**Hand-over note: observation ROV with garage and launch gear**

The customer runs inspection work from chartered supply ships. It needs a remotely operated vehicle that goes down in a garage, swims out to look at pipelines and platform legs, and comes home to the same garage. Systems move between ships, so everything on deck must unbolt as one unit. They want ten systems a year, the first for next season. This is a premium product: a lost day at sea hurts more than the purchase price.

What they need:

- Work at 1,500 m, with 200 m of free swimming from the garage.
- Carry 34 kg of extra tools or sensors.
- Vehicle no larger than 1.4 x 0.9 x 0.75 m, to pass between platform braces.
- Make 2.5 knots ahead, and push sideways while facing the work.
- Look straight up and straight down.
- 4,500 kg line pull over the side; recovery from full depth within 75 minutes.
- Launch and recover with the ship tilting 10 degrees either way. The garage must not swing freely, and must stay 1.5 m clear of the ship's side when outboard.
- Deck space 4.6 x 3.4 m; total mass under 13 t.
- Crew work beside the winch, so guard it to ISO 13857, with emergency stops within reach.

What it connects to:

- Deck chocks with M24 bolts, placed to suit us.
- Ship's hydraulics: 210 bar, 100 l/min.
- The customer's surface cabinet: 250 V DC and 8 kW wanted at the far end. It can raise its output to 350 V to cover line loss.

Our shop does general fabrication and machining. Outside suppliers cover castings, forgings, mouldings, printed parts, coatings, cable, hydraulics and electronics.

## Design

## What 1,500 m and 4,500 kg mean

Pressure at depth is 1025 × 9.81 × 1500 = 15.1 MPa (151 bar). The line pull is 44 kN. A 31 mm armoured umbilical weighs 2.36 kg/m in air and about 1.6 kg/m in sea water, so 1,500 m of it hangs at 2.4 t. The garage adds roughly 0.7 t in water. That leaves about 1.4 t for the ship's heave.

## Main choices

| Question | Chosen | Alternative, and why it loses |
|---|---|---|
| Level thrust | Four thrusters at 35° | Two ahead and two sideways give an estimated 2 × 196 = 392 N ahead; drag at 2.5 knots, with a coefficient of 1, is ½ × 1025 × 1.29² × 0.49 m² = 418 N |
| Thruster housings | Oil-filled, 0.5 bar over the sea | Dry: 151 bar pushes a 15 mm shaft inward with 2.7 kN, and the seal must hold it all |
| Tether store | Standing drum, arm turning round it | Turning drum: needs a power and fibre slip ring under water |
| Garage while luffing | Latched to the head | Hung on the rope: its straight run grows from 4.6 to 6.8 m, less 1.2 m unwound from drum and sheave, so the garage would be hauled 1 m up into the head |
| Umbilical power cores | 25 mm² | 16 mm² loses about 140 V with the tether; the cabinet can add 100 V |

## Getting the garage over the side

The pivots stand 0.715 m inside the deck edge. The head hangs 6.38 m up the legs, which lean 38.5° out, so the reach is 3.97 m.

Each leg is a 300 × 180 × 8 mm box. Just above its doubler the hanging load alone, without the easing pull of the line to the winch, bends it with 13.7 kN × 5.13 m = 70 kN·m, or 115 MPa. Head and frame weight bring this to about 160 MPa, and 10° of outboard tilt to about 190. S355 leaves a factor of about 1.8 for shock. Fatigue of the weld at the doubler's end, as the ship heaves, is still to be worked out.

The head swings on one pin and rolls on another, with cylinders damping both. Its sheave is set so that, outboard on a level ship, the incoming line passes only 0.12 m from the swing pin. The sheave's 1,160 mm pitch diameter is 37 umbilical diameters.

The legs leave 2.30 m between them. The garage's corner fenders reach 1.17 m from its centre, so it can't pass at every angle. A rotator squares it up first.

Two sprung jaws catch a bullet on the garage roof. Under load, the bullet's skirt stands 6 mm deep in a groove in each jaw, so the jaws can't be drawn until the winch lifts the garage.

## Drives against loads

| Axis | Needs | Has |
|---|---|---|
| Winch | 44.1 kN × 0.716 m = 31.6 kN·m; 32.9 with the sheave's loss | 32 kN·m |
| Luff, outboard | 175 kN·m load + about 70 own weight; about 295 in all at 10° of tilt | Two 140/70 rams, 369 kN × 0.89 m = 328 kN·m at 160 bar |
| Head swing, outboard | 44 × 0.12 = 5.3 kN·m level; 44 × 0.36 = 16 kN·m at 10° of tilt | about 30 kN·m |
| Rotator | 20 m/s wind: 240 Pa × 3.7 m² × 0.3 m = 270 N·m | 375 × 72/18 = 1,500 N·m |
| Level wind | 44 × sin 7° = 5.4 kN | 12 kN |
| Tether arm | 200 m of wet tether, about 110 N, plus drag | 60 × 90/18 = 300 N·m, or 650 N at 0.46 m |
| Tether drum lift | about 1 kN | 3 kN |
| Propeller | 5 N·m at 1,800 rpm | 1 kW motor, direct drive |
| Camera tilt | balanced cameras, under 1 N·m | 10 N·m, self-locking |

## Tether without a slip ring

The drum slides up and down on two guides while the arm lays 17 mm tether round it. It holds 8 turns × 13 layers × 2.2 m = 229 m. Ninety-one turns pay out just over 200 m, and the innermost ten stay on. Rollers and a driven sheave keep the running tether's bends at 170 mm radius or more, ten diameters. The price is one twist in the tether per turn.

## Keeping the sea out of the electronics

The control and fuse boards sit in a dry pod. Its tube is 230 mm outside and 200 mm at the bored seal seats, where hoop stress, screw holes aside, is 2 × 15.1 × 115²/(115² − 100²) = 124 MPa, against about 275 MPa yield. Each end cap has two O-rings.

The caps are the weak spot. A plain 40 mm disc over a 100 mm radius sees 1.24 × 15.1 × (100/40)² = 117 MPa, and a hole roughly doubles that at its edge.

## Trim and payload

Six lead weights, 33 kg in all, come off as payload goes on. They weigh 30 kg in water; 34 kg of steel tools weigh 29.6 kg.

## Pieces and processes at ten a year

Tooling does not pay at this volume, even for 60 propellers.

| Family | Material | Process and what it asks |
|---|---|---|
| Skid, A-frame, head | S355 | Sawn box and laser-cut plate, welded, painted; pin holes finished after welding |
| Pins; bushes | 42CrMo4; phosphor bronze | Turned; pins chromed, and greased where they run in bushes |
| Umbilical sheave | PA6 | Routed as two halves, so the cutter reaches the groove; 16 M12 screws |
| Garage frame | 316 | Sawn tube and laser-cut sheet, welded; box rails and beams have flood holes |
| Garage fenders, guides | HDPE | Turned or routed |
| Vehicle plates | PP | Routed flat; barrel nuts take the decks' edge screws |
| Floats | Foam, of a syntactic grade for the depth | Routed from both sides |
| Pod, thruster housings | 6061-T6 | Turned, anodised; zinc anodes |
| Propellers, ducts | PA12 | Sintered from powder, so blades and struts need no mould |
| Tether gear, rollers | Acetal | Hobbed or turned; runs wet |

Cylinders, winch drive, slewing bearing, motors, seals, connectors, cameras, lamps and cables are bought.

## Power, fibre and hoses

Power and fibre pass from a slip ring in the winch through the umbilical, a garage junction box, the tether and a vehicle junction box to the pod. Both boxes are oil-filled. One valve block on the skid feeds winch, level wind, rams and a second block on the top beam, so only two feed hoses climb the leg. If pressure fails, springs close the winch brake and latch, and valves hold the rams.

## Building and servicing it

1. Weld the skid; fit the drum, level wind and A-frame.
2. Pin on the link and head, then the rams and dampers.
3. Bolt up the rotator and latch; add valves and guards.
4. Build the garage with its spooler, and slide the vehicle in against the back stop.
5. Haul the garage into the latch.

Two M8 strap screws and one plug release a level thruster from its saddle.

## Check against the brief

| Target | Verdict |
|---|---|
| 1,500 m | Umbilical length met, 1,550 m; pod caps to be pressure-tested, as must the thrusters' drive boards: they lie in oil at 151 bar, and need parts without voids |
| 200 m swimming | Met |
| 34 kg payload | Weight met for steel or lighter tools. Fit missed for any tool deeper than 22 mm under the lower deck, the room left over the garage's sill. A tool skid must lift the vehicle by 75 mm, with the garage's legs let out as far: 22 + 75 = 97 mm. The lock must then sit 75 mm higher too, to meet its window in the side plate |
| Vehicle size | Met: 1.23 × 0.815 × 0.66 m with sonar |
| 2.5 knots, sideways push | 4 × 196 × cos 35° = 642 N ahead, 450 N sideways; to be tested. The tether's drag comes on top of the vehicle's 418 N, and is to be worked out. Full thrust may pitch the vehicle about 6° |
| View up and down | Met, ±90°; straight up, the opening over the cameras leaves a view about 30° wide fore and aft |
| 4,500 kg pull | Met outboard by rams, and by legs but for fatigue. Missed by the winch on a full drum: a bushed sheave loses about 4%, so it needs 31.6/0.96 = 32.9 kN·m, and a stronger drive. Umbilical, its socket and the deck feet to be proof-loaded. Inboard the line's lever on the head grows to 1.18 m, so pull there is kept to unlatching and landing the garage: about 10 kN, plus 20 kN to squeeze the latch's buffers. That takes 30 × 1.18 = 35 kN·m with the head held square to the deck; the swing cylinder has 131 × 0.37 = 48 kN·m there, at the full 210 bar. At 10° of tilt the weight of head and garage comes on top, and is to be worked out, so this pull must be tried at that tilt |
| Recovery in 75 min | Met: 0.70 rad/s × 0.55 m mean radius = 0.38 m/s, 65 min |
| 10° tilt | Met while latched outboard: 12° both ways, damped. Missed inboard and on the way between the legs: left plumb at 10°, the garage's foot moves 4.27 × sin 10° = 0.74 m toward a leg, with 1.15 − 0.92 = 0.23 m free, or 4.6 × sin 10° = 0.80 m toward the umbilical, about 0.3 m off. There the cylinders must hold the head square to the deck; their loads and control are to be worked out. Missed also between latch and water, where the garage hangs free on the umbilical. Guide wires through the blocks on its inboard posts must steady it. The blocks must let go of them in the water and catch them again on the way up; how, and the wires' pull, are to be worked out |
| 1.5 m from ship's side | Met on a level ship: 3.97 − 1.29 − 0.715 = 1.96 m at any garage angle. Missed with the ship heeled 10° away from the garage: 1.3 m at the worst garage angle, and 0.17 m less for each metre lowered. The A-frame must reach further, by what the ship's freeboard asks; legs, rams and deck feet then need new sums |
| Deck space | Met: 4.13 × 3.0 m |
| Under 13 t | 11.3 t estimated; to be weighed |
| ISO 13857, stops | Two stop buttons fitted. The mesh stands over 120 mm from the drum; that would be too near for an arm over a 1.76 m top. So it rises to 2.2 m, where a 1.75 m drum needs no distance. Missed under the mesh: it ends 60 mm above the skid, and at the rear an arm through that gap finds the drum 0.4 m away, where 0.85 m is asked. Sheet must close the gap all round. Missed toward the landing place: there the guard is only 1.13 m high, 0.3 m from the level wind's rollers. A fence must keep the crew out of there while the winch runs; its gate, which must stop the winch, and the garage's way past it are to be worked out |
| M24 chocks | Met: six feet, two bolts each, on one skid that carries all the deck gear |
| 210 bar, 100 l/min | 22 kW/21 MPa = 63 l/min for the winch before losses; to be tested |
| 250 V, 8 kW | Narrowly missed: 102 V lost at full current leaves 248 V. Will the customer accept that, or allow 352 V at the cabinet, and about 3 V more for each 10 °C that the umbilical warms on the drum? |
| Ten a year, premium | Processes suit; not costed. The first for next season isn't shown: suppliers' delivery times and the open points need dates |

One more trade-off is the short deck. It makes the umbilical reach the sheave at about 7° outboard and 10° inboard from the drum's ends. The groove opens 60° to accept this, but wear of armour and groove needs watching. Worn armour could drop the garage, so outboard the sheave must swivel about the hanging line to face the drum; its room in the head is to be worked out. Inboard it must lock straight: there it would have to turn 34°, and the line, 1.16 × sin 34° = 0.65 m aside, would load the roll cylinders with 30 × 0.65 = 19.5 kN·m, over their 18.5.

Open points, not yet in the model that follows:

- These hold up its release: guide wires, longer reach, closed gap under the mesh, fenced landing place, swivelling sheave, stronger winch drive, garage held square inboard, leg fatigue.
- The tool skid can wait until the first tools are chosen.

design.py (build123d, millimetres) builds the pieces and their assembly, and ends with product, the parts list, where each made piece names the folder of its shop programs. Its other words: bodies: what moves as one, the first standing still; joins: how the copies of a body hold; joints: a tree, each at 0 in the pose drawn; stops: copies that meet at the end of a range; loops: pins that close a linkage; couples: gears, screws, belts and cables; springs: their two ends; cables: drawn only; order: each copy with the way it comes from, and how far; show: about six seconds of the product at work; stands: false if it is held, hung or bolted down; mounted: what a wall, door or bench holds; edge: stands at a table's edge; yearly: how many are made in a year; spec: the ratings, loads, sizes and flows of such a product; drives: what moves each axis; tools: tool points with their payload; unit: two parts of one bought reducer or screw; harnesses: wires and cables with their ends, holds and runs, cut to length. Part 1 of 8:

FILE: design.py
"""Observation-class ROV in its garage cage, latched under the docking head of a hydraulic A-frame."""

from collections import defaultdict
from math import acos, atan2, cos, degrees, hypot, pi, radians, sin, tan

from build123d import *


STEEL, STAINLESS, ALU, ALU_SHEET = "structural steel S355", "stainless steel 316", "aluminium 6061-T6", "aluminium 5052-H32"
BRONZE, ACETAL, TOUGH = "phosphor bronze", "acetal (POM)", "alloy steel 42CrMo4"  # the bar comes quenched and tempered
ORANGE, RED, SATIN, ANODISED = "#f4620f paint", "#d42a24 paint", "stainless steel", "black anodised aluminium"
WHITE, BLACK, CREAM, YELLOW = "#f1eee2 plastic", "#17171a plastic", "#efe6c4 plastic", "#f2c20f plastic"
PITCH = {3: 0.5, 4: 0.7, 5: 0.8, 6: 1, 8: 1.25, 10: 1.5, 12: 1.75, 14: 1.5, 16: 2, 20: 2.5, 24: 1.5}
CLEAR = {3: 3.4, 4: 4.5, 5: 5.5, 6: 6.6, 8: 9, 10: 11, 12: 13.5, 16: 17.5, 20: 22}
TAP_DRILL = {3: 2.5, 4: 3.3, 5: 4.2, 6: 5, 8: 6.8, 10: 8.5, 12: 10.2, 14: 12.5, 16: 14, 20: 17.5, 24: 22.5}
HEXAGON = {6: (10, 4, 5.2), 8: (13, 5.3, 6.8), 10: (16, 6.4, 8.4), 12: (18, 7.5, 10.8), 16: (24, 10, 14.8), 20: (30, 12.5, 18)}  # across flats, head, nut
CAP_HEAD = {3: (5.5, 2.5), 4: (7, 3), 5: (8.5, 4), 6: (10, 5), 8: (13, 6), 10: (16, 8), 12: (18, 10)}  # head, key
WASHER = {6: (12, 6.4, 1.6), 8: (16, 8.4, 1.6), 10: (20, 10.5, 2)}  # outside, bore, thickness
EDGE_BREAK, HAND_W = 0.4, 100  # of cut edges that a hand meets
BACKLASH, HOB_FILLET = 0.08, [(0.45, 0), (0.24, 0.05), (0.1, 0.2), (0.02, 0.45)]  # in modules: play of each wheel, and a pinion's root

# Pins and bushes of the launch frame
PIVOT_D, PIVOT_GRIP, PIVOT_LUG_T = 60, 240, 25
RAM_PIN_D, RAM_GRIP, RAM_LUG_T = 50, 160, 20
SIDE_FLOAT = 6  # each way, of the far foot and the rams' eyes in their forks: ISO 13920 class B over the legs' spacing
EYE_FLOAT = 1  # each way, of the swing cylinder's eyes between their lugs of rolled plate
ROLL_PIN_D, ROLL_GRIP, ROLL_BOSS_BORE, ROLL_BOSS_L, ROLL_BUSH_L = 80, 260, 90, 200, 55  # 33 MPa at the rated line pull
DAMPER_PIN_D, DAMPER_GRIP, SWIVEL_LUG_T = 25, 81, 15
PIN_PLAY, PIN_HEAD, PIN_TAP, KEEPER_T, PIN_FLAT, PIN_STOP, NIPPLE_TAP = 0.2, 10, 24, 8, 1, (14, 40), 18
LOCK_WASHER_T = 2
BOSS_D, BOSS_BORE, BOSS_L, SEAT_STEP = 120, 70, 180, 2
BUSH_L, BUSH_RIM, BUSH_FLANGE_T, BUSH_PRESS = 45, 10, 4.5, 0.09
BUSH_FLANGE_D = BOSS_BORE + 2 * BUSH_RIM
PIVOT_LUG_Y, RAM_LUG_Y = (PIVOT_GRIP - PIVOT_LUG_T) / 2, (RAM_GRIP - RAM_LUG_T) / 2

# Skid
SKID_W, SKID_H, SKID_WALL, CROSS_W = 300, 200, 8, 200
SKID_REAR, SKID_FRONT, DECK_EDGE = -3400, 320, 715
CROSS_X = (-3160, -2260, -1600, -980, -280)  # at a luff of -41 the cage lands on the fourth of them and on the outboard beam
LANDING_W, LANDING_T = 1800, 6
FOOT_Z = 2 * SKID_WALL  # on the deck's chocks
FOOT_X, FOOT_L, FOOT_W, FOOT_T, FOOT_HOLES = (-3200, -2000, 100), 300, 110, 25, [(-65, 10), (65, 10)]
GUSSET_X, GUSSET_T = (-125, 0, 125), 12
PIVOT_Z, RAM_BASE_X, LUG_BASE, LUG_SEAT_T = 400, -2000, 440, 25

# A-frame: z along the legs from the pivot, x across them toward the sea
LUFF, LUFF_RANGE = 38.5, [-47, 0]
LEG_Y, LEG_W, LEG_D, LEG_WALL, LEG_FOOT, LEG_SPLICE, LEG_TOP, LEG_CAP_T = 1240, 180, 300, 8, 220, 1050, 7040, 8
BEAM_H, HEAD_R = 380, 6380
BEAM_Z = LEG_TOP - BEAM_H
DOUBLER_L, DOUBLER_W, DOUBLER_T = 1030, 176, 15
CRANK_ROOT, CRANK_TOP, CRANK_PIN = -LEG_D / 2 - DOUBLER_T, 1230, (-760, 480)
CRANK_WEB_L, CRANK_WEB_T, CRANK_EYE, CRANK_EYE_D = 470, 10, (-630, 1090), 45
RAM = dict(bore=140, wall=12, rod=70, barrel=1030, eye=130, pin=RAM_PIN_D, ball=66)
CYLINDER_FLOOR, PISTON_L, RAM_ROD_L, SWING_ROD_L, ROLL_ROD_L = 140, 50, 1090, 585, 620
STOP_TUBE_D, STOP_TUBE_L = 100, 120  # inside each ram

# Docking head: origin on the swing pin, plumb
SEA_TILT = 12  # of the ship, which the head follows both ways at every luff
ROLL_Z, ROLL_RANGE, SWING_RANGE = -330, [-SEA_TILT, SEA_TILT], [-SEA_TILT, SEA_TILT - LUFF_RANGE[0]]
LINK_FOOT, LINK_WEB_X, LINK_WEB_R, LINK_WEB_TOP = -240, 67, 90, -70
SWING_ARM, SWING_ANCHOR = (-350, -120), (-605, HEAD_R + 705)  # the anchor is on the A-frame
ANCHOR_ARM = 115  # depth of the anchor lugs' arms over and under the beam
SWING_DAMPER = dict(bore=100, wall=7.5, rod=45, barrel=670, eye=84, pin=RAM_PIN_D)
ROLL_DAMPER = dict(bore=80, wall=9, rod=36, barrel=660, eye=56, pin=DAMPER_PIN_D)
DAMPER_Y, SWIVEL_DROP, SWIVEL_W, SWIVEL_T, SWIVEL_END = 800, 155, 100, 60, 32
SWIVEL_OFFSET = 25  # of the damper's pin from the swivel's middle, toward the head
SWIVEL_Y = DAMPER_Y + SWIVEL_OFFSET
SWIVEL_PIN_D, SWIVEL_GRIP, SWIVEL_SEAT, SWIVEL_BUSH_L, SWIVEL_PRESS = 30, 140, 38, 35, 0.06
SWIVEL_LUG_Y, SWIVEL_WEB_Z, BEAM_LUG_BASE = (SWIVEL_GRIP - SWIVEL_LUG_T) / 2, 52, 250
EAR_Y, EAR_Z, EAR_T = 178, -950, 20
SHEAVE_R, SHEAVE_PITCH_R, SHEAVE_HALF, UMBILICAL_D, GROOVE_R, GROOVE_FLARE = 612, 580, 50, 31, 17, 30  # 1.5 diameters deep, open 60 degrees for the fleet angle
UMBILICAL_CORE_D, UMBILICAL_MM2, TETHER_MM2 = 21, 25, 6  # the sheath under the armour, and the power cores
SHEAVE_AT, GROOVE_CENTRE = (-SHEAVE_PITCH_R, -1070), SHEAVE_PITCH_R - UMBILICAL_D / 2 + GROOVE_R
SHEAVE_PCD, SHEAVE_SCREWS, SHEAVE_SINK = 1040, 16, 15
RIM_LINE_R, RIM_LINE_W, RIM_LINE_DEPTH = 500, 8, 2  # the groove that sets the rim off from the web
ROPE_BAR_D, ROPE_BAR_GAP, ROPE_BAR_ANGLES = 25, 6, (15, 60, 104)
AXLE_CAP_PCD, AXLE_CAP_BOLTS, COUNTER_R, COUNTER_TARGETS, COUNTER_GAP = 106, 6, 110, 3, 3
CHEEK_LIP, CHEEK_LIP_AT, CHEEK_DOUBLER, CHEEK_DOUBLER_AT = (460, 50, 12), (-400, -1340), (200, 210, 8), (-130, -665)
CHEEK_IN, CHEEK_T, CHEEK_TOP, CHEEK_FOOT, CHEEK_HALF, HOOD_R, HOOD_T = 70, 15, -520, -1505, 125, 680, 6
CHEEK_OUT = CHEEK_IN + CHEEK_T
CHEEK_OUTLINE = [(CHEEK_HALF, CHEEK_TOP), (-160, CHEEK_TOP), (-560, -310, 400), (-770, -355, 30), (-930, -1360, 270), (-CHEEK_HALF, -1360, 40), (-CHEEK_HALF, CHEEK_FOOT), (CHEEK_HALF, CHEEK_FOOT)]
CHEEK_WINDOW = [(-690, -435, 70), (-680, -665, 55), (-460, -715, 90), (-345, -610, 60), (-350, -510, 45)]
HOOD_FROM, HOOD_SWEEP = 53, 50
RIB_H, RIB_W, RIB_WALL, RIB_Z, RIB_FROM, RIB_MITRE, RIB_CAP_T = 150, 60, 5, -875, -590, 45, 5
HUB_D, HUB_T, PAD_R, PAD_L = 130, 20, 113, 150
MAKER_PLATE, MAKER_PLATE_AT = (110, 150, 2), (-310, -1090)
CROWN_W, CROWN_L, CROWN_T = 200, 280, 20
NECK_D, NECK_WALL, UPPER_NECK_L, LOWER_NECK_L, ROPE_WAY = 194, 10, 115, 260, 120
FLANGE_D, FLANGE_T, FLANGE_PCD, FLANGE_BOLTS = 300, 20, 252, 8
FLANGE_Z = CHEEK_FOOT - CROWN_T - UPPER_NECK_L - FLANGE_T
SLEW_PLATE_D, SLEW_PLATE_T = 380, 20
SLEW_Z = FLANGE_Z - FLANGE_T - LOWER_NECK_L - SLEW_PLATE_T
SLEW_D, SLEW_RACE, SLEW_BORE, SLEW_H, SLEW_STEP, SLEW_OUTER_PCD, SLEW_INNER_PCD, SLEW_BOLTS = 300, 222, 120, 50, 6, 264, 176, 8
SLEW_MODULE, SLEW_TEETH, SLEW_PINION_TEETH, SLEW_FACE, SLEW_MOTOR_ANGLE = 5, 72, 18, 25, -40
SLEW_CENTRES = SLEW_MODULE * (SLEW_TEETH + SLEW_PINION_TEETH) / 2
MOTOR_SHAFT, MOTOR_PILOT, MOTOR_PCD, KEY_W, KEY_TO = 25, 60, 88, 8, 15.8  # ISO 773 key 8 x 7
SLEW_MOTOR_L, WIND_MOTOR_L, GEARMOTOR_L, ORBITAL_SHAFT_L = 275, 160, 250, 70
CUP_D, CUP_BORE, CUP_DROP, CUP_FLOOR = 140, 112, 22, 12
PINION_FACE, PINION_HUB_D, PINION_L, PINION_SCREW_Z = 28, 55, 48, 38
SHOULDER_D, SHOULDER_L, KEEPER_DRAW = 32, 7, 0.5  # a motor's shaft ends short of what it carries, so that the keeper clamps this to the shoulder
SLEW_SHAFT_L = SHOULDER_L + PINION_L - KEEPER_DRAW
SPIDER_D, SPIDER_T, SNUBBER_TURN, GUIDE_HEAD_D = 330, 20, -115, 128
SPIDER_Z = SLEW_Z - SLEW_H - SLEW_FACE - SPIDER_T
RING_D, RING_BORE, RING_T, RING_Z = 1070, 860, 12, (-2140, -2220, -2312, -2500)
BUFFER_PCD, BUFFERS, BUFFER_D, BUFFER_STUD = 960, 4, 90, 37
SKIRT_R, SKIRT_T, SPIDER_RIBS, SPIDER_RIB_T = 520, 6, 4, 20
SLEW_TRAVEL, DOG_IN, DOG_OUT, DOG_RIB = 90, 195, 250, 2  # the rotator's stops
TABLE_Z, TABLE_T, TABLE_HALF, BULLET_WAY = -2300, 20, 200, 110  # latch
LATCH_W, LATCH_T, LATCH_FROM, LATCH_TO, LATCH_TRAVEL, LATCH_SLOT = 150, 20, 4, 100, 25, 64
HOOK_D, HOOK_GROOVE, HOOK_DEPTH, LATCH_LIFT = 82, 12, 6, 8  # the winch holds the cage so far up off the jaws, ready to launch
GUIDE_L, GUIDE_IN, GUIDE_OUT, GUIDE_H, GUIDE_PLAY, GUIDE_SCREWS = 200, 63, 105, 32, 0.4, [(-55, 91), (55, 91)]
LATCH_BRACKET_T, LATCH_SCREWS = 12, [(-32, 22), (32, 22)]
JAW_SWITCHES, JAW_SWITCH_GAP = [(10, 68), (-10, -68)], 2  # under each jaw's nose
DOCK_TAB_Y, DOCK_TAB_W, DOCK_TAB_T, DOCK_SWITCH_Z, DOCK_SWITCH_GAP = 110, 50, 12, -2244, 6  # level with the top of the bullet's skirt
SENSOR_BOX, SNUBBER_BOX_Y, HEAD_BOX_Z = (180, 64, 35), -165, -1150

# Winch
WINCH_X, WINCH_Z, WINCH_CORE_D, WINCH_CORE_T, WINCH_W, WINCH_FLANGE_D, WINCH_FLANGE_T, WINCH_PACK_D = -2710, 1000, 800, 25, 1450, 1490, 30, 1400
STAND_Y, STAND_T, STAND_BORE, STAND_PCD, STAND_BOLTS, STUB_D, STUB_BORE, STUB_L = 860, 25, 260, 330, 12, 100, 50, 208
DRUM_HUB_D, DRUM_HUB_L, SPLINES, SPLINE_MINOR, SPLINE_MAJOR, SPLINE_W = 180, 140, 10, 112, 125, 18  # ISO 14, 10 x 112 x 125
DRUM_BEARING_H, HAND_HOLE_PCD, HAND_HOLE_D, STUB_SCREW_Z, SLIP_SHAFT_L, DEPTH = 65, 540, 170, 80, 260, 1500000
STUB_SHOULDER_D, DRAIN_D, BUTTRESS_X, BUTTRESS_T, BUTTRESS_GRIP = 112, 40, 210, 15, 350
ENTRY_FROM, ENTRY_SWEEP, ENTRY_W, ENTRY_SLOPE, ENTRY_L = 250, 30, 60, 35, 150  # the umbilical's inner end slants into the drum through a notch of the core
ROPE_SLOPE = 39.5
WINCH_FEED = pi * (WINCH_PACK_D + WINCH_CORE_D) / 720

# Level wind: origin on its screw, x along the umbilical
WIND_OUT, WIND_DROP, WIND_TRAVEL, WIND_LEAD, WIND_SCREW_D = 800, 930, 710, 7, 40
WIND_BAR_D, WIND_BAR_X, WIND_WEB, WIND_WEB_Y, WIND_TABLE = 50, 110, (370, 150, 20), 70, (200, 240, 25)
WIND_NUT_D, WIND_NUT_PCD, WIND_NUT_FLANGE, WIND_BEARING_H = 63, 78, 16, 40
ROLLER_D, ROLLER_L, ROLLER_Y, ROLLER_PLAY = 90, 780, 62.5, 1  # the umbilical crosses them 110 mm up with the frame outboard, and 690 mm up with it inboard
HAND_GAP, STOP_SLEEVE_D = 100, 70  # ISO 13854: what the carriage leaves to each stand
WIND_HALF = WIND_TRAVEL + WIND_TABLE[1] / 2 + HAND_GAP
STOP_SLEEVE_L = WIND_HALF - WIND_TRAVEL - BOSS_L / 2 - BUSH_FLANGE_T

# Fence round winch and level wind
FENCE_W, FENCE_WALL, FENCE_FOOT, FENCE_TOP, FENCE_PAD = 60, 4, 30, 2220, (100, 160, LEG_CAP_T)
FENCE_BAY, FENCE_Y = 1160, LEG_Y + SKID_W / 2 + LEG_CAP_T + FENCE_W / 2
FENCE_X = [SKID_REAR - 150 + FENCE_BAY * k for k in range(3)]
SCREEN_H, SCREEN_Z, SCREEN_T, SCREEN_FRAME, SCREEN_MESH, SCREEN_STUD_IN = 1940, 1230, 3, 30, (23, 203), 14  # ISO 13857: 20 mm slots, 120 mm from what moves; its top at 2.2 m keeps arms off the drum
WIND_GUARD_X, WIND_GUARD_FOOT, WIND_GUARD_T, WIND_GUARD_LIP, WIND_POST_TOP = -1250, 300, SCREEN_T, (ROLLER_D / 2 + 8, 125), 1050
WIND_GUARD_SLOPE = 35  # its roof falls away from the umbilical, which sags and follows the head's swing
WIND_POST_Y = LEG_Y - SKID_W / 2 - FENCE_W / 2
WIND_GUARD_STUDS = [(s * WIND_POST_Y, z) for s in (-1, 1) for z in (350, 675, 1000)]
STOP_BOX, STOP_Z, STOP_STUDS, STOP_LEAD = (80, 80, 60), 1300, [(0, -72), (0, 72)], (0, -56, 40)

# Hydraulics
VALVE, VALVE_PITCH, VALVE_SCREWS, VALVE_FOOT_T, HEAD_VALVE_Y = (250, 100, 85), 48, [(-72, 0), (72, 0)], 20, -430
HOSE_D, WINCH_HOSE_D, CLAMP_BASE, HOSE_CLAMPS = 16, 32, 12, {"Lead clamp": 7, "Single clamp": 16, "Tether clamp": 17.2, "Twin clamp": 32, "Bundle clamp": 65}
LUFF_HOSE_D, MANIFOLD, MANIFOLD_Y, CONTROLLER, CONTROLLER_X = 20, (180, 90, VALVE[2]), -60, (220, 100, 35), -1930
WINCH_PORTS = [(86, 0, z) for z in (335, 385)]  # G 3/4
EARTH_BOSS_H = 25

# Cage: origin under the middle of its floor, the garage opens toward -y
CAGE_DROP, CAGE_TURN, POST_X, POST_Y = 4600, 7, 700, 840
POST_W, POST_WALL, POST_FOOT, ROOF_Z = 80, 4, 1100, 1900
RAIL_W, RAIL_WALL, GRILLE_T = 50, 3, 3
RAIL_Z = (POST_FOOT + RAIL_W / 2, 1700, ROOF_Z - GRILLE_T - RAIL_W / 2)
CARRIER_Y = ((-390, 400), (-190, 470))  # cross rails under the spooler's deck, and over its drum
FLOOD_D, FLOOD_IN, ROOF_FLOOD = 12, 100, (720, 55)  # every tube floods and drains through holes near both its ends
ROOF_BEAM_W, ROOF_BEAM_H, ROOF_BEAM_WALL, ROOF_BEAM_END, ROOF_CAP_T = 70, 200, 4, 1135, 3
HUB_W, HUB_WALL, HUB_PLATE_D, HUB_PLATE_T = 120, 6, 320, 12
ROOF_ANGLE = degrees(atan2(POST_Y, POST_X))
BULLET_Z = ROOF_Z + ROOF_BEAM_H + HUB_PLATE_T
BULLET_SHANK, BULLET_PITCH, BULLET_BORE, BULLET_NUT_D, BULLET_NUT_H, BULLET_NECK_L = 85, 2, 36, 125, 64, 50
BULLET_D, BULLET_HEAD_D, BULLET_LEDGE, BULLET_BAND, BULLET_SKIRT_H = 100, 88, 15, 30, 44  # heights from the head's underside
BASKET_D, BASKET_L, BULLET_MOUTH_D, BULLET_MOUTH_L = 70, 160, 44, 50  # conical resin socket as in EN 13411-4
ROOF_MESH, ROOF_BAR, SIDE_MESH, SIDE_BAR, PANEL_T, PANEL_H = 70, 14, 50, 7, 2, 570
END_SLOT, STUD_HEAD, PANEL_STUDS = 280, 2.5, [(x, z) for x in (-500, 0, 500) for z in (-276, 276)]
ROOF_OPENING = (175, -735, 525, -455)
HATCH, HATCH_AT, HATCH_SCREWS = (220, 350, 15), (-550, 245), [(0, -140), (0, 140)]
SIGN, SIGN_AT = (250, 280, 2), (275, 1420)
CAGE_LEG_D, CAGE_LEG_WALL, CAGE_LEG_L, LEG_PIN_Z, LEG_SETTINGS = 70, 5, 1650, (1230, 1530), (0, 75)
BASE_Z, BASE_H, BEARER_Y = 40, 100, (-640, 0, 640)
FLOOR_Z = BASE_Z + BASE_H
GRATING_T, GRATING_MESH, GRATING_BAR = 25, 50, 12
BUMPER_D, FENDER_D, FENDER_H, FENDER_Z, COLLAR_D, COLLAR_H = 130, 160, 280, (530, 815), 120, 60
GUARD_RAIL_D, GUARD_RAIL_WALL, GUARD_RAIL_Z, SOCKET_FLOOR = 33, 3, (580, 760), 42
SLEEVE_BORE, SLEEVE_PIN_D, SLEEVE_PIN_L, FENDER_PIN_Z = CAGE_LEG_D + 0.6, 8, 100, 50
SLEEVE_PIN_Z = (BASE_Z / 2, FLOOR_Z + BASE_Z / 2, *GUARD_RAIL_Z, FENDER_Z[1] + FENDER_PIN_Z)
STAY_WALL = 2.5
KERB_STAY_D, SILL_STAY_D = CLEAR[8] + 2 * STAY_WALL, CLEAR[10] + 2 * STAY_WALL
SILL_W, SILL_T, SILL_EDGE, SILL_SINK, SILL_SCREWS = 120, 20, 6, 11, (-500, 0, 500)
RUNNER_X, RUNNER_W, RUNNER_L, RUNNER_T, KERB_W, KERB_H, KERB_SINK = 475, 160, 1360, 20, 50, 30, 19
SHIELD_OUT, SHIELD_WEB, SHIELD_WING, SHIELD_T, SHIELD_Z, SHIELD_H, SHIELD_RIB_T, SHIELD_RIB_Z = 64, 130, 45, 4, 1160, 660, 5, (1175, 1800)
BLOCK_OUTLINE = [(0, 1715), (-15, 1715), (-105, 1560, 30), (-95, 1510, 15), (-175, 1520, 60), (-270, 1420, 70), (-190, 1000, 50), (-70, 960, 40), (0, 1100)]
BLOCK_Y, BLOCK_T, BLOCK_GAP, BLOCK_AXLE = 728, 8, 44, (-135, 1370)
PULLEY_D, PULLEY_ROOT, PULLEY_W, GROOVE_W, AXLE_D, AXLE_BORE = 196, 163, 43, 18, 25, 12.5
BEACON_OUT, BEACON_D, BEACON_Z, BEACON_L, BEACON_CLAMP_Z, BEACON_CLAMP_T, BEACON_SCREW_X = 128, 70, 1290, 520, (1305, 1640), 25, 51
BEACON_PINCH_Y, BEACON_EAR, BEACON_FOOT = 53, 62, 18
ANODE_Y, ANODE_L = (-585, 640), 220
CAGE_BOX_AT, CAGE_BOX_D, CAGE_BOX_PCD, BLEED_AT = (-160, -535), 290, 236, (-110, 0)

# Tether spooler: its axis stands behind the cage's middle
SPOOL_Y, TETHER_D = 140, 17
TETHER_BEND = 10 * TETHER_D  # no guide bends it tighter
DECK_RIB_H, DECK_RIB_T, DECK_T, DECK_W = 30, 8, 6, 620
DECK_Z, DECK_FROM, DECK_TO = POST_FOOT + RAIL_W + DECK_RIB_H, CARRIER_Y[0][0] - SPOOL_Y - 20, CARRIER_Y[0][1] - SPOOL_Y + 20
BAIL_SHAFT_D, BAIL_BORE, BAIL_BUSH_D, BAIL_BUSH_FLANGE, BAIL_BUSH_T, BAIL_BUSH_L, BAIL_BUSH_PCD = 70, 44, 90, 150, 20, 60, 124
BAIL_MODULE, BAIL_TEETH, BAIL_PINION_TEETH, BAIL_FACE, BAIL_PCD, BAIL_DISC_D, BAIL_DISC_T = 4, 90, 18, 25, 200, 240, 6
BAIL_SWELL = 1  # room for the acetal gear to grow, wet and warm
BAIL_CENTRES = BAIL_MODULE * (BAIL_TEETH + BAIL_PINION_TEETH) / 2 + BAIL_SWELL
BAIL_GEAR_Z = DECK_Z + DECK_T + BAIL_BUSH_T
BAIL_ARM_Z = BAIL_GEAR_Z + BAIL_FACE + BAIL_DISC_T
BAIL_ARM_T, BAIL_ANGLE, BAIL_BUSH_SEAT, BAIL_COLLAR_D, BAIL_COLLAR_H = 8, 120, 10, 96, 18
BAIL_GAP, BAIL_PIN_D, BAIL_ROLLER_D, BAIL_ROLLER_ROOT, BAIL_ROLLER_W, BAIL_GROOVE_R = 34, 10, 44, 30, 33, 10
BAIL_DIP, BAIL_RUN, FEED_SKEW, SHELF_T, SHELF_BOLTS = 40, 145, 32, 6, [(10, 52), (10, -52), (-55, -48)]  # the tether dips between the arm's two bends
INNER_BEND = (TETHER_BEND, BAIL_ARM_Z + 25)
OUTER_BEND = tuple(Vector(INNER_BEND) + Vector(BAIL_RUN, 2 * TETHER_BEND).rotate(Axis.Z, -BAIL_DIP))[:2]
FEED_BEND, FEED_Z = (-TETHER_BEND, OUTER_BEND[1]), OUTER_BEND[1] + TETHER_BEND
DRUM_CORE_D, DRUM_FLANGE_D, DRUM_T, DRUM_TURNS, DRUM_LAYERS, DRUM_WEB_T = 480, 960, 3, 8, 13, 8  # room for 229 m
BAIL_TURNS = 91  # pay out 200 m, and leave ten of the 101 turns on the drum
ROOT_R, ROOT_SLOPE, ROOT_SLOT, ROOT_GRIP = DRUM_CORE_D / 2 + 12, 20, (84, 22), (90, 170)  # the tether's inner end; its anchor lies so far along it
ROOT_PAD, ROOT_PAD_X, ROOT_FOOT_T, ROOT_BOLTS = (100, 100, 8), -124, 5, [(x, y) for x in (-22, 22) for y in (-28, 28)]
DRUM_H, DRUM_PACK_D = DRUM_TURNS * TETHER_D, DRUM_CORE_D + 2 * DRUM_LAYERS * TETHER_D
DRUM_Z, DRUM_HANGER_W, DRUM_HANGER_T = FEED_Z - DRUM_H / 2, 340, 12
DRUM_HANGER_Z = RAIL_Z[2] - RAIL_W / 2 - DRUM_HANGER_T
DRUM_GUIDE_D, DRUM_GUIDE_X, DRUM_GUIDE_L, DRUM_BUSH_D, DRUM_BUSH_L, DRUM_BUSH_FLANGE, DRUM_BUSH_T, DRUM_BUSH_PCD = 40, 130, 382, 60, 70, 100, 12, 80
ACTUATOR_D, ACTUATOR_L, ACTUATOR_FLANGE_D, ACTUATOR_FLANGE_T, ACTUATOR_PCD, ACTUATOR_ROD, ACTUATOR_STROKE = 70, 220, 124, 24, 100, 30, 120
PINCH_Z, PINCH_X, PINCH_T, PINCH_CORE_T, PINCH_FLANGE_T, PINCH_RIM, PINCH_FLARE, PINCH_PCD, PINCH_SCREWS, TYRE_T = 980, -30.5, 6, 20, 12, 12, 6, 280, 4, 4
PINCH_SPACER_D, PINCH_SPACER_L, PINCH_SINK = 45, PINCH_T - PINCH_X - PINCH_CORE_T / 2 - SHOULDER_L, (14, 5)
PINCH_DRAW = 1.5  # the keeper still clamps a core of the thinnest plate
GEARMOTOR_SHAFT_L = SHOULDER_L + 2 * PINCH_SPACER_L + PINCH_CORE_T - PINCH_DRAW
IDLER_D, IDLER_W, IDLER_HEAD, LEVER_T, LEVER_W, LEVER_PIVOT, LEVER_SPRING, SPRING_SEAT_T = 100, 19, 6, 20, 44, -72, 120, 12
IDLER_OUT, IDLER_JOURNAL = (IDLER_D + TETHER_D) / 2, LEVER_T + 0.5
PINCH_SPRING = dict(wire=3, outer=20, active_coils=8, free_length=62, fitted_length=46)  # 280 N, which the lever makes 750 N on the tether
BELL_Y, BELL_GAP, BELL_T, BELL_H, BELL_SWEEP, BELL_PLATE_W = -365, 40, 3, 160, 45, 240
BELL_FOOT = PINCH_Z - TETHER_BEND - PINCH_RIM

# Junction boxes and connectors
LID_T, LID_SPIGOT, POT_H, POT_WALL, POT_FLOOR, LID_SCREWS = 16, 14, 95, 16, 14, 6
PORT_M, PORT_PITCH, BOX_PORT_PCD, BOX_PORTS = 14, 1.5, 140, 4
SOCKET_HEX, SOCKET_NOSE, PLUG_L, ELBOW_Z, ELBOW_L = 8, 14, 50, 25, 34
SHANKS = {"Short bulkhead": 14, **dict.fromkeys(("Bulkhead", "Hybrid bulkhead"), LID_T + LID_SPIGOT), **dict.fromkeys(("Long bulkhead", "Signal bulkhead", "Main bulkhead"), 40)}
POWER_NOSE, SIGNAL_NOSE, MAIN_NOSE, MAIN_M = 16, 12, 28, 24  # no 24 V plug goes on a 250 V outlet
HYBRID_PORTS, HYBRID_Z, HYBRID_L = 2, 32, 42  # the first two ports of each box pass the fibre
ELBOW_EXITS = {"Elbow plug": (ELBOW_L, 0, ELBOW_Z), "Hybrid elbow": (HYBRID_L, 0, HYBRID_Z)}
BUTTON_D, BUTTON_H, BUTTON_TAP, LID_ANODE = 25, 15, 8, (-57, -57)  # zinc anodes of the aluminium housings
TERMINAL_BOARD, TERMINAL_HOLES, BOARD_T, SPACER_H = (90, 90), [(x, y) for x in (-38, 38) for y in (-38, 38)], 1.6, 8

ROV_L, ROV_W, ROV_H = 1230, 815, 605
EXCURSION = 200000
SIDE_T, SIDE_H, SIDE_EDGE, SIDE_SINK = 25, 490, 5, 10.5
INNER_HALF = ROV_W / 2 - SIDE_T
PLATE_T, LOWER_Z, UPPER_Z, DECK_HALF = 20, 22, 385, 580
FLOOR_TOP, FLOAT_Z = LOWER_Z + PLATE_T, UPPER_Z + PLATE_T
DECK_SCREW_X, BARREL_IN, BARREL_D, DECK_SCREW_DEPTH = (-480, -190, 190, 480), 28, 14, 50
FENDER_BAR_T, FENDER_BAR_H, FENDER_BAR_X, FENDER_BAR_SCREWS = 30, 100, 597, (15, 50)
SKID_MOUNTS = [(x, y) for x in (-520, 520) for y in (-300, 300)]  # four M12 bolts of a tool skid
FLOAT_H, FLOAT_GAP, FLOAT_HALF, FLOAT_CORNER, FLOAT_EDGE, FLOAT_WELL_D = 198, 10, 380, 110, 45, 222
NOTCH_X, NOTCH_HALF, CHANNEL_HALF, CHANNEL_DEPTH = 335, 128, 55, 95
FLOAT_BOLTS, FLOAT_SEAT, FLOAT_BORE_D, FLOAT_HOLE_D = [(x, y) for x, y0 in ((200, 130), (470, 270)) for y in (-y0, y0)], 99, 50, 22
SONAR_AT, SONAR_D, SONAR_L, SONAR_SCREWS, DEPTH_AT = (205, 240), 80, 255, [(-28, 0), (28, 0)], (225, -180)
ROV_BOX_X, ROV_BOX_D = -458, 232
BALLAST, BALLAST_AT, BALLAST_SCREWS = (220, 112, 20), [(x, s * y) for x, y in ((-255, 290), (0, 66), (255, 290)) for s in (-1, 1)], [(-85, 0), (85, 0)]
ARCH_HALF, ARCH_W, ARCH_T, ARCH_FOOT, ARCH_SCREW_X, ARCH_FOOT_Y, ARCH_TOP_Y = 136, 150, 6, 56, 52, 174, 80
EYE_T, EYE_W, EYE_Z, GRIP_SCREWS, GRIP_X, GRIP_Z, GRIP_L, GRIP_SLOPE = 12, 100, 568, [(-30, 520), (30, 520)], -64, 528, 35, 40
RESTRICTOR_L, RESTRICTOR_FLEX, RESTRICTOR_D = 118, 30, (28, 25, 22, 19)
GRIP_TAIL, LIFT_RIB_Y, LIFT_RIB_T = (GRIP_X - 60, 0, GRIP_Z - 4), 110, 8
TIE_SPAN, TIE_HOLE, TIE_SINK = 30, 8, 4
THRUSTER_TIES = [(x, y, 0) for x in (-250, -149, 149, 250) for y in (-100, 100)]  # x, y and the angle of the loom
TRUNK_TIES, BOW_TIES = [(x, 0, 0) for x in (-250, -150, 150, 250)], [(385, s * y, 90) for y in (170, 300) for s in (1, -1)]
FORE_TIES = {s: (400, s * 70, s * 20) for s in (-1, 1)}
LOWER_TIES, UPPER_TIES = THRUSTER_TIES + BOW_TIES, [*TRUNK_TIES, *FORE_TIES.values()]
SUPPLY_WAY = (-357, -106)
WINDOW_END, WINDOW_SILL, WINDOW_R = 525, 70, 35

# Back stop and lock of the garage
PARK_Y, BACK_STOP_T, BACK_STOP_X = -70, 60, 275
LOCK_Y, LOCK_Z = PARK_Y + WINDOW_END - ACTUATOR_ROD / 2 - 5, FLOOR_Z + RUNNER_T + WINDOW_SILL + WINDOW_R
LOCK_T, LOCK_W, LOCK_GUIDE_X, LOCK_SCREWS = 8, 180, 510, (-70, 70)
LOCK_BACK = POST_X + RAIL_W / 2 + LOCK_T + ACTUATOR_FLANGE_T

# Top guides of the garage: their ramps bring the floats down under the bellmouth and the sheave
TOP_GUIDE_X, TOP_GUIDE_T, TOP_GUIDE_H, TOP_GUIDE_KNEE, TOP_GUIDE_END = 325, 40, 110, -370, 560
TOP_GUIDE_Z, TOP_GUIDE_NOSE = FLOOR_Z + RUNNER_T + FLOAT_Z + FLOAT_H + 12, RAIL_W / 2 - POST_Y
GUIDE_TAB_W, GUIDE_TAB_T, GUIDE_HANGER_L, GUIDE_LUG_L = 36, 12, 238, 50
TOP_GUIDE_BOLTS = [(TOP_GUIDE_NOSE + GUIDE_LUG_L, RAIL_Z[0]), *[(y, POST_FOOT - GUIDE_HANGER_L) for y in CARRIER_Y[0]]]

# Thruster: z along the shaft from the housing's rear face
VECTOR_ANGLE, VECTOR_AT, DUCT_MIDDLE, LEAD_ANGLE = 35, (325, 268), 250, 35
BODY_D, BODY_L, NOSE_FROM, NOSE_D, NOSE_BOSS_D, NOSE_BOSS_L = 92, 177, 150, 68, 42, 8
BAY_D, BAY_L, STATOR_D, STATOR_BORE, STATOR_Z, STATOR_L, END_TURNS, ROTOR_SEAT = 75, 80, 70, 40, 92, 58, 7, 18
CARRIER_D, CARRIER_T, CARRIER_WAY, DRIVE_BOARD_D, DRIVE_BOARD_PCD = 73, 12, (-25, 0), 70, 60  # the carrier passes the tail seal's bore with 1 mm all round
CARRIER_PRESS, REAR_PLAY, WAVE_H = 0.05, 0.03, 1.5
TAIL_PCD, TAIL_SPIGOT, TAIL_L, TAIL_SEAT, NOSE_PCD, SOCKET_Z, SOCKET_FLAT, SOCKET_LAND, BAND_D, BAND_L = 84, 10, 22, 5, 55, 24, 51, 26, 106, 42
SOCKET_SHANK = SHANKS["Short bulkhead"]
FRONT_BEARING, REAR_BEARING = (15, 32, 9, 20.4), (12, 28, 8, 17.1)  # bore, outside, width, inner ring
NOSE_END, NOSE_GROOVE = BODY_L + NOSE_BOSS_L, BODY_L + 3.5
NOSE_TIP = NOSE_END - 0.3  # the housing's spigot stops short, so that the seal cartridge seats on the shoulder alone
FRONT_BEARING_Z = NOSE_END - 2 * FRONT_BEARING[2]
CARTRIDGE_END, DUCT_WEB, CLIP_T, SEAL_D, SEAL_ROOM_D, SEAL_HEAD_L, SEAL_SEAT_L = 208, 5, 1.3, 26, 28, 13, 5.5
SEAL_Z = NOSE_END + CLIP_T + SEAL_HEAD_L
DUCT_FROM, DUCT_TO, DUCT_BORE, DUCT_D, DUCT_STRUTS = 210, 290, 183, 214, 3
PROP_Z, PROP_L, PROP_D, PROP_HUB_D, PROP_PITCH, PROP_BLADES, PROP_SEAT, DRIVE_PIN_Z, SHAFT_END = 226, 46, 180, 44, 150, 3, 12, 231, 289
BLADE_EDGE, BLADE_ROWS = 1.4, [(17, 34, 7), (35, 50, 6), (55, 70, 5), (75, 88, 4), (93, 96, 3.5)]  # radius, chord, thickness
SADDLE_Z, SADDLE_H, SADDLE_W, SADDLE_T, SADDLE_SCREW, SADDLE_FOOT, STRAP_GAP, STRAP_EAR = 100, 112, 148, 30, 63, 40, 2, 26
VECTOR_Z = UPPER_Z - SADDLE_H  # hung under the upper deck, they push level with the centre of mass and near that of drag
VERTICAL_Y, VERTICAL_Z = ARCH_HALF + SADDLE_H, 235

# Electronics pod: z along it from the aft joint face, y up
POD_Z, POD_D, POD_BORE, POD_SEAT, POD_L, POD_PCD, POD_SCREWS = 190, 230, 198, 200, 500, 215, 6
POD_CAP_T, POD_SPIGOT, POD_GROOVES, POD_RECESS_D, POD_PORT_PCD, POD_PORTS = 22, 24, (6.7, 16.7), 172, 140, 14
INLET, INLET_AT, POD_ANODES = 10, (0, -32), [(-60, 0), (60, 0)]
POD_FLOOR = SHANKS["Long bulkhead"] - POD_CAP_T
CRADLE_X, CRADLE_W, CRADLE_SCREW, CRADLE_FOOT = 175, 300, 138, 134
TRAY_L, TRAY_W, TRAY_NECK, TRAY_T, TRAY_FLANGE, TRAY_SCREWS, TRAY_DISC_T, TRAY_WINGS = 430, 160, 80, 3, 36, [(-25, 24), (25, 24)], 15, (85, 420)
POD_BOARD, POD_BOARD_HOLES, CONTROL_Z, FUSE_Z = (150, 200), [(x, y) for x in (-70, 70) for y in (-94, 0, 94)], 195, 207
POD_BOARD_RESTS = [(0, -98), (0, 98)]
MUX, MUX_Z, MUX_SCREWS = (100, 56, 24), 385, [(-56, 0), (56, 0)]

# Tilt platform, cameras and lamps
TILT_H, TILT_RANGE = 85, [-90, 90]
TILT_AT = (515, 0, FLOOR_TOP + TILT_H)
YOKE_HALF, YOKE_T, YOKE_W, YOKE_DROP, YOKE_SCREWS = 140, 4, 50, 42, (-78, 78)
HANGER_Y, HANGER_T, HANGER_W, HANGER_SCREW, TRUNNION_D, TRUNNION_BORE, TRUNNION_COLLAR, TILT_SCREW_Z = 150, 20, 92, 30, 30, 22, 9.7, -12
TILT_D, TILT_BORE, TILT_CAP_T, TILT_SPIGOT, TILT_L, TILT_PCD, TILT_SHAFT, TILT_FLAT, TILT_MOTOR_PCD, TILT_MOTOR_L = 80, 56, 14, 10, 135, 68, 10, 4, 45, 75
TILT_PORT, TILT_ANODE, TILT_SEAL_D, TILT_SEAL_W = (0, -38.5, 50), (26, 0), 22, 7
OIL_WAY = (6, 1)  # a groove under the tilt motor's flange, from the housing to the seal
CAMERA_D, CAMERA_L, CAMERA_Y, CLAMP_W, CLAMP_T, CLAMP_SLIT = 56, 130, 40, 176, 30, 3
LAMP_X, LAMP_Z, LAMP_STEM, GLAND_L = 560, (222, 317), 50, 12

UP, DOWN, PX, NX, PY, NY = (0, 0, 1), (0, 0, -1), (1, 0, 0), (-1, 0, 0), (0, 1, 0), (0, -1, 0)
ABOVE, BELOW = (Align.CENTER, Align.CENTER, Align.MIN), (Align.CENTER, Align.CENTER, Align.MAX)
BOTH, THROUGH = (-1, 1), 700
PIECES = {}


def made(name, material, finish, **more):
    """Lists a piece that the shop makes."""
    PIECES[name] = {"folder": name.lower().replace(" ", "_"), "material": material, "finish": finish, **more}
    return lambda function: function


def bought(name, what, finish=None, **more):
    """Lists a piece that is bought."""
    PIECES[name] = {"bought": what, **({"finish": finish} if finish else {}), **more}
    return lambda function: function


def thread(d, start, end, male=False, pitch=None):
    return {"male": male, "d": d, "pitch": pitch or PITCH[d], "from": list(start), "to": list(end)}


def tapped(d, points, z0, z1, **kind):
    return [thread(d, (x, y, z0), (x, y, z1), **kind) for x, y in points]


def polar(r, angle):
    return r * cos(radians(angle)), r * sin(radians(angle))


def bolt_circle(d, count, start=0):
    return [polar(d / 2, start + 360 * k / count) for k in range(count)]


def at(point, z=UP, x=None):
    """The place at point whose own z points along z."""
    z = Vector(z).normalized()
    x = x or (PX if abs(z.X) < 1e-6 else Vector(UP).cross(z))
    return Location(Plane(origin=point, x_dir=x, z_dir=z))


def spots(points, z=0, out=UP):
    return [at((x, y, z), out) for x, y in points]


def upright(t, x, y, z):
    """The place of a plate of thickness t that stands in the xz plane, centred on y."""
    return at((x, y + t / 2, z), NY)


# ---- Sketches and features that many pieces share

def outline(*corners):
    """A flat outline through corners (x, y) or (x, y, radius)."""
    with BuildSketch() as sketch:
        Polygon(*[c[:2] for c in corners], align=None)
        for x, y, radius in (c for c in corners if len(c) == 3):
            fillet(sketch.vertices().sort_by_distance((x, y, 0))[0], radius)
    return sketch.sketch


def half_section(profile):
    """A turned piece's half section, from corners (radius, z)."""
    return Plane.XZ * outline(*profile)


def oblong(w, h, r):
    with BuildSketch() as sketch:
        RectangleRounded(w, h, r)
    return sketch.sketch


def box_section(w, h, wall):
    with BuildSketch() as sketch:
        RectangleRounded(w, h, 2 * wall)
        RectangleRounded(w - 2 * wall, h - 2 * wall, wall, mode=Mode.SUBTRACT)
    return sketch.sketch


def annulus(d, bore):
    with BuildSketch() as sketch:
        Circle(d / 2)
        Circle(bore / 2, mode=Mode.SUBTRACT)
    return sketch.sketch


def lug(base, height, nose, hole):
    """An eye at the origin on a base that lies height below it."""
    corner = Vector(base / 2, 15 - height)
    x, y = polar(nose, degrees(atan2(corner.Y, corner.X) + acos(nose / corner.length)))
    with BuildSketch() as sketch:
        with BuildLine():
            Polyline((-x, y), (-corner.X, corner.Y), (-corner.X, -height), (corner.X, -height), corner, (x, y))
            ThreePointArc((x, y), (0, nose), (-x, y))
        make_face()
        Circle(hole / 2, mode=Mode.SUBTRACT)
    return sketch.sketch


def hexagon(across_flats):
    with BuildSketch() as sketch:
        RegularPolygon(across_flats / 2, 6, major_radius=False)
    return sketch.sketch


def sector(radius, t, start, sweep):
    """The section of a rolled strip."""
    inner, outer = ([polar(r, start + sweep * k / 2) for k in range(3)] for r in (radius, radius + t))
    with BuildSketch() as sketch:
        with BuildLine():
            ThreePointArc(*inner)
            Line(inner[2], outer[2])
            ThreePointArc(*outer[::-1])
            Line(outer[0], inner[0])
        make_face()
    return sketch.sketch


def folded(t, radius, *corners):
    """The section of a bent sheet, from the corners of its middle line and its inner bend radius."""
    points = [Vector(c) for c in corners]
    ways = [(b - a).normalized() for a, b in zip(points, points[1:])]
    sides = []
    for side in BOTH:
        edge = []
        for point, a, b in zip(points, [ways[0], *ways], [*ways, ways[-1]]):
            corner = point + Vector(UP).cross(a + b) * (side * t / 2 / (1 + a.dot(b)))
            turn = a.cross(b).Z * side
            edge.append((corner.X, corner.Y) if abs(turn) < 1e-6 else (corner.X, corner.Y, radius + t * (turn < 0)))
        sides.append(edge)
    return outline(*sides[0], *sides[1][::-1])


def mesh(shape, w, h, pitch, bar, keep=lambda x, y: False):
    """A panel with a grid of openings over w x h, left solid where keep says so."""
    px, py = pitch
    nx, ny = int(w // px), int(h // py)
    cell = Wire.make_rect(px - bar, py - bar)
    centres = [((i - (nx - 1) / 2) * px, (j - (ny - 1) / 2) * py) for i in range(nx) for j in range(ny)]
    face = shape.face()
    return Face(face.outer_wire(), [*face.inner_wires(), *(Pos(x, y) * cell for x, y in centres if not keep(x, y))])


def gear_teeth(module, teeth):
    """Involute teeth, 20 degrees, with one tooth on +x."""
    r = module * teeth / 2
    base, root, tip = r * cos(radians(20)), r - 1.25 * module, r + module
    involute = lambda q: tan(acos(min(base / q, 1))) - acos(min(base / q, 1))
    half = lambda q: degrees((pi / 2 - BACKLASH) * module / (2 * r) + involute(r) - involute(q))
    start = max(base, root)
    foot = half(start) + degrees(HOB_FILLET[0][0] * module / root) * (root < start)
    radii = [start + (tip - start) * k / 4 for k in range(5)]
    with BuildSketch() as sketch:
        with BuildLine():
            for k in range(teeth):
                a, step = 360 * k / teeth, 360 / teeth
                for side in BOTH:
                    Spline(*[polar(q, a + side * half(q)) for q in radii])
                    if root < start:
                        Spline(*[polar(root + up * module, a + side * (half(start) + degrees(out * module / root))) for out, up in HOB_FILLET], polar(start, a + side * half(start)))
                ThreePointArc(polar(tip, a - half(tip)), polar(tip, a), polar(tip, a + half(tip)))
                ThreePointArc(polar(root, a + foot), polar(root, a + step / 2), polar(root, a + step - foot))
        make_face()
    return sketch.sketch


def pierce(points, d):
    """Through holes along z."""
    with Locations(*points):
        Hole(d / 2, depth=THROUGH)


def drill(places, d, depth):
    """Holes that go in against each place's z."""
    with Locations(*places):
        Cylinder(d / 2, depth, align=BELOW, mode=Mode.SUBTRACT)


def blind(places, d, depth):
    """Holes that end in the drill's point."""
    drill(places, d, depth)
    with Locations(*[place * at((0, 0, -depth), DOWN) for place in places]):
        Cone(d / 2, 0, 0.3 * d, align=ABOVE, mode=Mode.SUBTRACT)


def tap(places, size, depth):
    """Blind tapped holes, drilled three pitches deeper than the thread."""
    drill(places, size, depth)
    blind(places, TAP_DRILL[size], depth + 3 * PITCH[size])


def boss(place, d, length):
    with Locations(place):
        Cylinder(d / 2, length, align=ABOVE)


def block(x0, y0, z0, x1, y1, z1, mode=Mode.ADD):
    with Locations(((x0 + x1) / 2, (y0 + y1) / 2, (z0 + z1) / 2)):
        Box(abs(x1 - x0), abs(y1 - y0), abs(z1 - z0), mode=mode)


def break_edges(plate):
    """A cut plate is brushed on both faces. The break is drawn on its outline and on the openings that a hand goes into"""
    faces = plate.faces().sort_by(Axis.Z)
    rims = [wire for face in (faces[0], faces[-1]) for wire in face.wires() if wire.bounding_box().diagonal > HAND_W]
    chamfer([edge for wire in rims for edge in wire.edges()], EDGE_BREAK)


def keyway(length):
    block(0, -KEY_W / 2, 0, KEY_TO, KEY_W / 2, length, Mode.SUBTRACT)


def sleeve(d, bore, length, edge=1):
    """The half section of a plain ring with its edges broken."""
    r, b = d / 2, bore / 2
    return [(b + edge, 0), (r - edge, 0), (r, edge), (r, length - edge), (r - edge, length), (b + edge, length), (b, length - edge), (b, edge)]


# ---- Standard parts

def make_bolt(size, length):
    with BuildPart() as bolt:
        extrude(hexagon(HEXAGON[size][0]), HEXAGON[size][1])
        Cylinder(size / 2, length, align=BELOW)
    return bolt.part

def make_screw(size, length):
    head, key = CAP_HEAD[size]
    with BuildPart() as screw:
        Cylinder(head / 2, size, align=ABOVE)
        Cylinder(size / 2, length, align=BELOW)
        extrude(Plane.XY.offset(size) * hexagon(key), -0.55 * size, mode=Mode.SUBTRACT)
    return screw.part


def make_grub(size, length):
    with BuildPart() as screw:
        Cylinder(size / 2, length, align=BELOW)
        chamfer(screw.edges().sort_by(Axis.Z)[0], 0.6)
        extrude(hexagon(size / 2), -0.39 * length, mode=Mode.SUBTRACT)
    return screw.part


def make_nut(size):
    flats, _, height = HEXAGON[size]
    with BuildPart() as nut:
        extrude(hexagon(flats), height)
        with Locations((0, 0, height)):
            Cone(0.47 * flats, 0.4 * flats, 0.3 * size, align=ABOVE)
        Hole(size / 2)
    return nut.part


def make_washer(size):
    with BuildPart() as washer:
        extrude(annulus(*WASHER[size][:2]), WASHER[size][2])
    return washer.part


def make_oring(bore, cord):
    with BuildPart() as ring:
        Torus((bore + cord) / 2, cord / 2)
    return ring.part


# ---- Pins and bushes

def pin_profile(d, grip):
    r, head = (d - PIN_PLAY) / 2, d / 2 + 7
    return [(0, -PIN_HEAD), (head - 1, -PIN_HEAD), (head, 1 - PIN_HEAD), (head, 0), (r, 0), (r, grip - 2), (r - 1, grip), (0, grip)]


def pin(d, grip, flat=True):
    with BuildPart() as part:
        revolve(half_section(pin_profile(d, grip)))
        tap([at((0, 0, grip))], 12, PIN_TAP)
        if flat:
            block(d / 2 + PIN_FLAT, -d, -PIN_HEAD, d, d, 0, Mode.SUBTRACT)
    return part.part


GREASE_OUTLET, SWIVEL_OUTLET, GREASE_WAY_PAST = PIVOT_GRIP / 2, SWIVEL_GRIP / 2, 4


def greased_pin(d, grip, outlet=GREASE_OUTLET):
    """Grease goes in at the head and comes out between the two bushes."""
    head = [at((0, 0, -PIN_HEAD), DOWN)]
    with BuildPart() as part:
        add(pin(d, grip))
        drill(head, PORT_M, NIPPLE_TAP)
        blind(head, TAP_DRILL[PORT_M], PIN_HEAD + outlet + GREASE_WAY_PAST)
        drill([at((d / 2, 0, outlet), PX)], 5, d / 2)
    return part.part


@made("Pivot pin", TOUGH, "chrome")
def make_pivot_pin():
    return greased_pin(PIVOT_D, PIVOT_GRIP)


@made("Long pivot pin", TOUGH, "chrome")
def make_long_pivot_pin():
    return greased_pin(PIVOT_D, PIVOT_GRIP + 2 * SIDE_FLOAT)


@made("Roll pin", TOUGH, "chrome")
def make_roll_pin():
    return greased_pin(ROLL_PIN_D, ROLL_GRIP)


@made("Swivel pin", TOUGH, "chrome")
def make_swivel_pin():
    return greased_pin(SWIVEL_PIN_D, SWIVEL_GRIP, SWIVEL_OUTLET)


LOAD_PIN_SOCKET = (-25, 0, -PIN_HEAD - 14)  # M12


@bought("Load pin", "stainless load pin 60 x 240, 120 kN, with grease way, 24 V, CAN bus, IP67", SATIN, grams=5500,
        threads=tapped(12, [(0, 0)], PIVOT_GRIP, PIVOT_GRIP - PIN_TAP) + tapped(PORT_M, [(0, 0)], -PIN_HEAD, NIPPLE_TAP - PIN_HEAD))
def make_load_pin():
    """The sheave's axle, which weighs the umbilical's pull"""
    with BuildPart() as part:
        add(greased_pin(PIVOT_D, PIVOT_GRIP))
        boss(at(LOAD_PIN_SOCKET), 12, 15)
    return part.part


@made("Ram pin", TOUGH, "chrome")
def make_ram_pin():
    return pin(RAM_PIN_D, RAM_GRIP)


@made("Damper pin", TOUGH, "chrome")
def make_damper_pin():
    return pin(DAMPER_PIN_D, DAMPER_GRIP, False)


@made("Pin stop", STEEL, ORANGE)
def make_pin_stop():
    """It lies beside the flat of a pin's head, so that the pin can't turn."""
    with BuildPart() as stop:
        extrude(oblong(*PIN_STOP, 2), PIN_HEAD)
    return stop.part


@bought("Grease nipple", "grease nipple DIN 71412 A, M14 x 1.5, A4", SATIN, grams=25, threads=[thread(PORT_M, (0, 0, 0), (0, 0, -14), True)])
def make_grease_nipple():
    with BuildPart() as nipple:
        extrude(hexagon(17), 5)
        revolve(half_section([(0, -14), (PORT_M / 2, -14), (PORT_M / 2, 5), (2.4, 8), (3.25, 11), (2, 13), (0, 13)]))
    return nipple.part


@made("Pin keeper", STAINLESS, SATIN)
def make_pin_keeper():
    with BuildPart() as keeper:
        extrude(annulus(PIVOT_D + 16, CLEAR[12]), KEEPER_T)
    return keeper.part


@made("Roll keeper", STAINLESS, SATIN)
def make_roll_keeper():
    with BuildPart() as keeper:
        extrude(annulus(ROLL_PIN_D + 16, CLEAR[12]), KEEPER_T)
    return keeper.part


@made("Small keeper", STAINLESS, SATIN)
def make_small_keeper():
    with BuildPart() as keeper:
        extrude(annulus(DAMPER_PIN_D + 15, CLEAR[12]), KEEPER_T)
    return keeper.part


@bought("Lock washer", "pair of wedge-locking washers DIN 25201 for M12, A4", SATIN, material=STAINLESS, grams=3)
def make_lock_washer():
    with BuildPart() as pair:
        extrude(annulus(19.5, 13), LOCK_WASHER_T)
    return pair.part


def bush_housing(d, length, seat=BOSS_BORE, bush=BUSH_L):
    """A tube with a bush's seat in each end."""
    b, depth = seat / 2, bush + 1
    with BuildPart() as part:
        revolve(half_section([*sleeve(d, seat, length)[:-1], (b, length - depth), (b - SEAT_STEP, length - depth), (b - SEAT_STEP, depth), (b, depth), (b, 1)]))
    return part.part


@made("Pivot boss", STEEL, ORANGE)
def make_pivot_boss():
    return bush_housing(BOSS_D, BOSS_L)


@made("Roll boss", STEEL, ORANGE)
def make_roll_boss():
    return bush_housing(BOSS_D, ROLL_BOSS_L, ROLL_BOSS_BORE, ROLL_BUSH_L)
